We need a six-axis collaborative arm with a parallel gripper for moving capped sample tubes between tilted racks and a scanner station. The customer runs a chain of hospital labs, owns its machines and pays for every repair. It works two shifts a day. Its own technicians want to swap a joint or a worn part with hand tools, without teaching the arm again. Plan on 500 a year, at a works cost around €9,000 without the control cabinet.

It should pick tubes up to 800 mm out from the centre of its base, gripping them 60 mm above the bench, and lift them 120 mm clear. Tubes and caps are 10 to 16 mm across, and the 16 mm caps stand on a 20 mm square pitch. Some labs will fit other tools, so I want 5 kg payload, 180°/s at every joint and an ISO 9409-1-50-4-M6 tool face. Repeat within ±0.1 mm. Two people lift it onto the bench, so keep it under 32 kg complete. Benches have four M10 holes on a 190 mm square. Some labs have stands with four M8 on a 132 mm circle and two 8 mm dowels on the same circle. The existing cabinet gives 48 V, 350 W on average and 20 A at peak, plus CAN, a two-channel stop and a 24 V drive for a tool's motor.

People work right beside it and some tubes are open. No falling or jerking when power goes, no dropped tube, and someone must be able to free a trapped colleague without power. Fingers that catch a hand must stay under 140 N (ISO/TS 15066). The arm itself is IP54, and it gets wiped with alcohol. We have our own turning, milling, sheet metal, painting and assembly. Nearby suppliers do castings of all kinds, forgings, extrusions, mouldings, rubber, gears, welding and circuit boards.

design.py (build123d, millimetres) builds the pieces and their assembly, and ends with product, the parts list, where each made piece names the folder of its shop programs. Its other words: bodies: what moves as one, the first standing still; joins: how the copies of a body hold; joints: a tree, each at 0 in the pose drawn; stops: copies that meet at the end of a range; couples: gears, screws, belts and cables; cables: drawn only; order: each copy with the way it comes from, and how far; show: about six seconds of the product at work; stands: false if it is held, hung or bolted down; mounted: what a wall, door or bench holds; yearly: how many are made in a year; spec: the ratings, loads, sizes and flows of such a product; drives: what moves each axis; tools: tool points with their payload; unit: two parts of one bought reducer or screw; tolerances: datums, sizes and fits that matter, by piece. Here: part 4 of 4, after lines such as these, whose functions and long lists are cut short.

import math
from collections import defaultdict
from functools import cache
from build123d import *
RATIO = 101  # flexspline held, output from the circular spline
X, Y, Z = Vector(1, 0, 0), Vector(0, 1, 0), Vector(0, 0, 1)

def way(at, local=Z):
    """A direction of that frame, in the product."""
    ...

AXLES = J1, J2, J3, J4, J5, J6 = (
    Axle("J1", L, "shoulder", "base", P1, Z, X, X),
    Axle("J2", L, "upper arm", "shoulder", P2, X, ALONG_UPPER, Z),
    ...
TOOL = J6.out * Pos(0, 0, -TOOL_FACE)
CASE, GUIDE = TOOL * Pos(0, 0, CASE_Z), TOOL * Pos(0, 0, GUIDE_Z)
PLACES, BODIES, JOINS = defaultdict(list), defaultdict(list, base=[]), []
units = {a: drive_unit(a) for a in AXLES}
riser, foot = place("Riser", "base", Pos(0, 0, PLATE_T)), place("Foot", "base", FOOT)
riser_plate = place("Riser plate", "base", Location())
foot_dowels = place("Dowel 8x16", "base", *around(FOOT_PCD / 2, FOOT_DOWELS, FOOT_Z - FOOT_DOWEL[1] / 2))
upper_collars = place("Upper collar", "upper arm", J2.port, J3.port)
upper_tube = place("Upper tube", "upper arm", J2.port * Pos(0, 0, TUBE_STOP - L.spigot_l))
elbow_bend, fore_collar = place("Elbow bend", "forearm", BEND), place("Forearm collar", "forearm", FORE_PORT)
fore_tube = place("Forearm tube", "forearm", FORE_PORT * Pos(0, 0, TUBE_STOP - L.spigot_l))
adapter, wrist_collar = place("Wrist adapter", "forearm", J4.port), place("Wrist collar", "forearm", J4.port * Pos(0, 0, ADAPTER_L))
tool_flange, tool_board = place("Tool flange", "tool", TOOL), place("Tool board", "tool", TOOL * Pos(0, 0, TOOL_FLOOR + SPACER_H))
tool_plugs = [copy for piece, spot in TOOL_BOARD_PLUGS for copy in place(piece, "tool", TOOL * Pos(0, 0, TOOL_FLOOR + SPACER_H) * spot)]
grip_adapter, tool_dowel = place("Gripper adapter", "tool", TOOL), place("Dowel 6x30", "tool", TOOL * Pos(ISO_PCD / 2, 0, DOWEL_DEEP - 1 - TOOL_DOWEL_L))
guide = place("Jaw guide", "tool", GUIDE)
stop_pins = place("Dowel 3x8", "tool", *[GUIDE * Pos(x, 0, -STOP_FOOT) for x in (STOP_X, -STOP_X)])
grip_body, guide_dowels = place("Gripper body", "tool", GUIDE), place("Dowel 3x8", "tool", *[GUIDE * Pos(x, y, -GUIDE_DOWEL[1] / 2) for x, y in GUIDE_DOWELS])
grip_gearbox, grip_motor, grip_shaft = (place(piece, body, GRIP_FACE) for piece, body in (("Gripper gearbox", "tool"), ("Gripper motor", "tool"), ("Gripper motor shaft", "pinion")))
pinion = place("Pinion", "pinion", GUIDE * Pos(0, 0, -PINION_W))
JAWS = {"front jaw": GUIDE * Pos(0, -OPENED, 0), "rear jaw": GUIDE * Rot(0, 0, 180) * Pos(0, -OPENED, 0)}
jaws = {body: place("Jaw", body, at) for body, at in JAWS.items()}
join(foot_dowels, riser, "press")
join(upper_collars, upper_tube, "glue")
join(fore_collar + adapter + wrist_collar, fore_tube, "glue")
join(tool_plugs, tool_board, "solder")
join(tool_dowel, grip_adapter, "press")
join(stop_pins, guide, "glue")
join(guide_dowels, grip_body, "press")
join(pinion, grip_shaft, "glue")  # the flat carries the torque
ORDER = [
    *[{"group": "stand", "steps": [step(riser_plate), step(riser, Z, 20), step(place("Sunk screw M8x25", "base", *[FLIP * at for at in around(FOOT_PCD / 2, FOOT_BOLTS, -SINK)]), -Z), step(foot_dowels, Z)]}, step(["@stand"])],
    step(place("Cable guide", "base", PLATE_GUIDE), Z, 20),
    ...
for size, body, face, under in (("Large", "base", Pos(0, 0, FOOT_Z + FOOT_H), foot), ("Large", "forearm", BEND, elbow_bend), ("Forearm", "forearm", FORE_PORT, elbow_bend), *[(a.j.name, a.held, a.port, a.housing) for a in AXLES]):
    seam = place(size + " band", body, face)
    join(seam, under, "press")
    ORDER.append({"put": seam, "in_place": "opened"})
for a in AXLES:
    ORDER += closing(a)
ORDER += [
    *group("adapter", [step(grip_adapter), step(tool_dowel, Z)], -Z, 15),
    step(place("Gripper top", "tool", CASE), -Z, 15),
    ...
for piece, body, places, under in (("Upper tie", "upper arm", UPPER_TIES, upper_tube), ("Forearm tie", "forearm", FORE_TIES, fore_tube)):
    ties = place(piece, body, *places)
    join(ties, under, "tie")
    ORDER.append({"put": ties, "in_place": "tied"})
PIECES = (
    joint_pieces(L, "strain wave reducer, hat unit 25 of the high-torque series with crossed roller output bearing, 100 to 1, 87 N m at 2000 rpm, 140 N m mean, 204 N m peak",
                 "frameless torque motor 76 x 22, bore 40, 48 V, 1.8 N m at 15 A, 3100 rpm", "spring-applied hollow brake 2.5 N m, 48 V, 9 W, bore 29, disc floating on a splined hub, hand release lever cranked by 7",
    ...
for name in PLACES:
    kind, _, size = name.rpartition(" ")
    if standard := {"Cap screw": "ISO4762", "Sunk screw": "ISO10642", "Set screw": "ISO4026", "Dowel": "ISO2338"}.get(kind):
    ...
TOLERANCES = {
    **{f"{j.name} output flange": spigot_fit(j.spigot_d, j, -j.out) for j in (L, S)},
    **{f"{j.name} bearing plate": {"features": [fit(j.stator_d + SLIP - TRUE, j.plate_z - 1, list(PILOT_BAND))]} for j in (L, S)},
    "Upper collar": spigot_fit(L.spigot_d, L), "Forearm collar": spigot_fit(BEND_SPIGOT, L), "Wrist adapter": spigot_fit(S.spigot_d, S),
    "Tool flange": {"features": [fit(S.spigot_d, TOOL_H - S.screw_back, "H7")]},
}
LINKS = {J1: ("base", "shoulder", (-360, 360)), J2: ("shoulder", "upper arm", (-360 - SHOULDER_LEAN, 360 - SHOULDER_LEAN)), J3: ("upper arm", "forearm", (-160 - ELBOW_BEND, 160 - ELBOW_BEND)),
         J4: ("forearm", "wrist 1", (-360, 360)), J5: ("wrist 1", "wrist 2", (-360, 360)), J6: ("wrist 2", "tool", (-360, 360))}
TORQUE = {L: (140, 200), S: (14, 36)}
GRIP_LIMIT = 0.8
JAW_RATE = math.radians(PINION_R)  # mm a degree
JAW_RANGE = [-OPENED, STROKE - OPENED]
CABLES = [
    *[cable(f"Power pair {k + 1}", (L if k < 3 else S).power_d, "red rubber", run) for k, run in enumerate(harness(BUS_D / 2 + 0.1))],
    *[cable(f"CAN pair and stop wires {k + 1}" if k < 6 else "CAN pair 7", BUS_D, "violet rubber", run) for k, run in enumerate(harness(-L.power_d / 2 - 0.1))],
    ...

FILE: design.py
product = {
    "name": "Six-axis collaborative arm, 5 kg, with tube gripper",
    "yearly": 500,
    "pieces": PIECES,
    "bodies": dict(BODIES),
    "joins": JOINS,
    "tolerances": TOLERANCES,
    "joints": [
        *[{"name": a.name, "type": "hinge", "on": on, "moves": moves, "at": list(a.at.position), "axis": list(a.axis), "range": list(span)} for a, (on, moves, span) in LINKS.items()],
        *[{"name": a.rotor, "type": "hinge", "on": a.held, "moves": a.rotor, "at": list(a.at.position), "axis": list(a.axis)} for a in AXLES],
        {"name": "grip", "type": "hinge", "on": "tool", "moves": "pinion", "at": list(GUIDE.position), "axis": list(-Z), "range": [v / JAW_RATE for v in JAW_RANGE]},
        *[{"name": body, "type": "slide", "on": "tool", "moves": body, "at": list(at.position), "axis": list(way(at, -Y)), "range": JAW_RANGE} for body, at in JAWS.items()],
    ],
    "couples": [
        *[{"follows": a.rotor, "drive": a.name, "ratio": -RATIO if moves == a.held else RATIO, "between": a.cam + (a.flexspline if moves == a.held else a.spline), "unit": True} for a, (_, moves, _) in LINKS.items()],
        *[{"follows": body, "drive": "grip", "ratio": JAW_RATE, "between": jaw + pinion} for body, jaw in jaws.items()],
    ],
    "stops": [{"joint": body, "at": end, "between": [jaw[0], pin]} for (body, jaw), pin in zip(jaws.items(), stop_pins) for end in JAW_RANGE],
    "drives": [
        *[{"joint": a.name, "by": a.stator + a.magnets, "rated": TORQUE[a.j][0], "peak": TORQUE[a.j][1], "speed": 180, "brake": True} for a in AXLES],
        {"joint": "grip", "by": grip_gearbox + grip_shaft, "rated": GRIP_LIMIT, "peak": GRIP_LIMIT, "speed": 480, "brake": True},
    ],
    "tools": [{"on": tool_flange[0], "at": list(TOOL.position), "payload_kg": 5}],
    "cables": CABLES,
    "order": ORDER,
    "stands": False,
    "mounted": riser_plate,
    "show": [
        {"move": {"grip": 80}, "seconds": 0.4},
        {"move": {"J2": -25, "J3": 5, "J4": -20}, "seconds": 1},
        {"move": {"J1": 50, "J2": -25, "J3": 30, "J4": 5, "J5": 15, "J6": 90}, "seconds": 1.3},
        {"move": {"J2": -8, "J3": 28, "J4": 20, "grip": 0}, "seconds": 0.8},
        {"move": {"J1": -45, "J2": -28, "J3": 25, "J4": -3, "J5": -15, "J6": -90}, "seconds": 1.6},
        {"move": {"J1": 0, "J2": 0, "J3": 0, "J4": 0, "J5": 0, "J6": 0}, "seconds": 1.3},
    ],
    # IP54 is the arm's; the gripper, with its open slides and plain case joints, is IP40
    "spec": {"grams": 25000, "volts": 48, "watts": 350, "ip": 54, "mates": [[tool_flange[0], "PCD 50"], [foot[0], "PCD 132"]]},
}
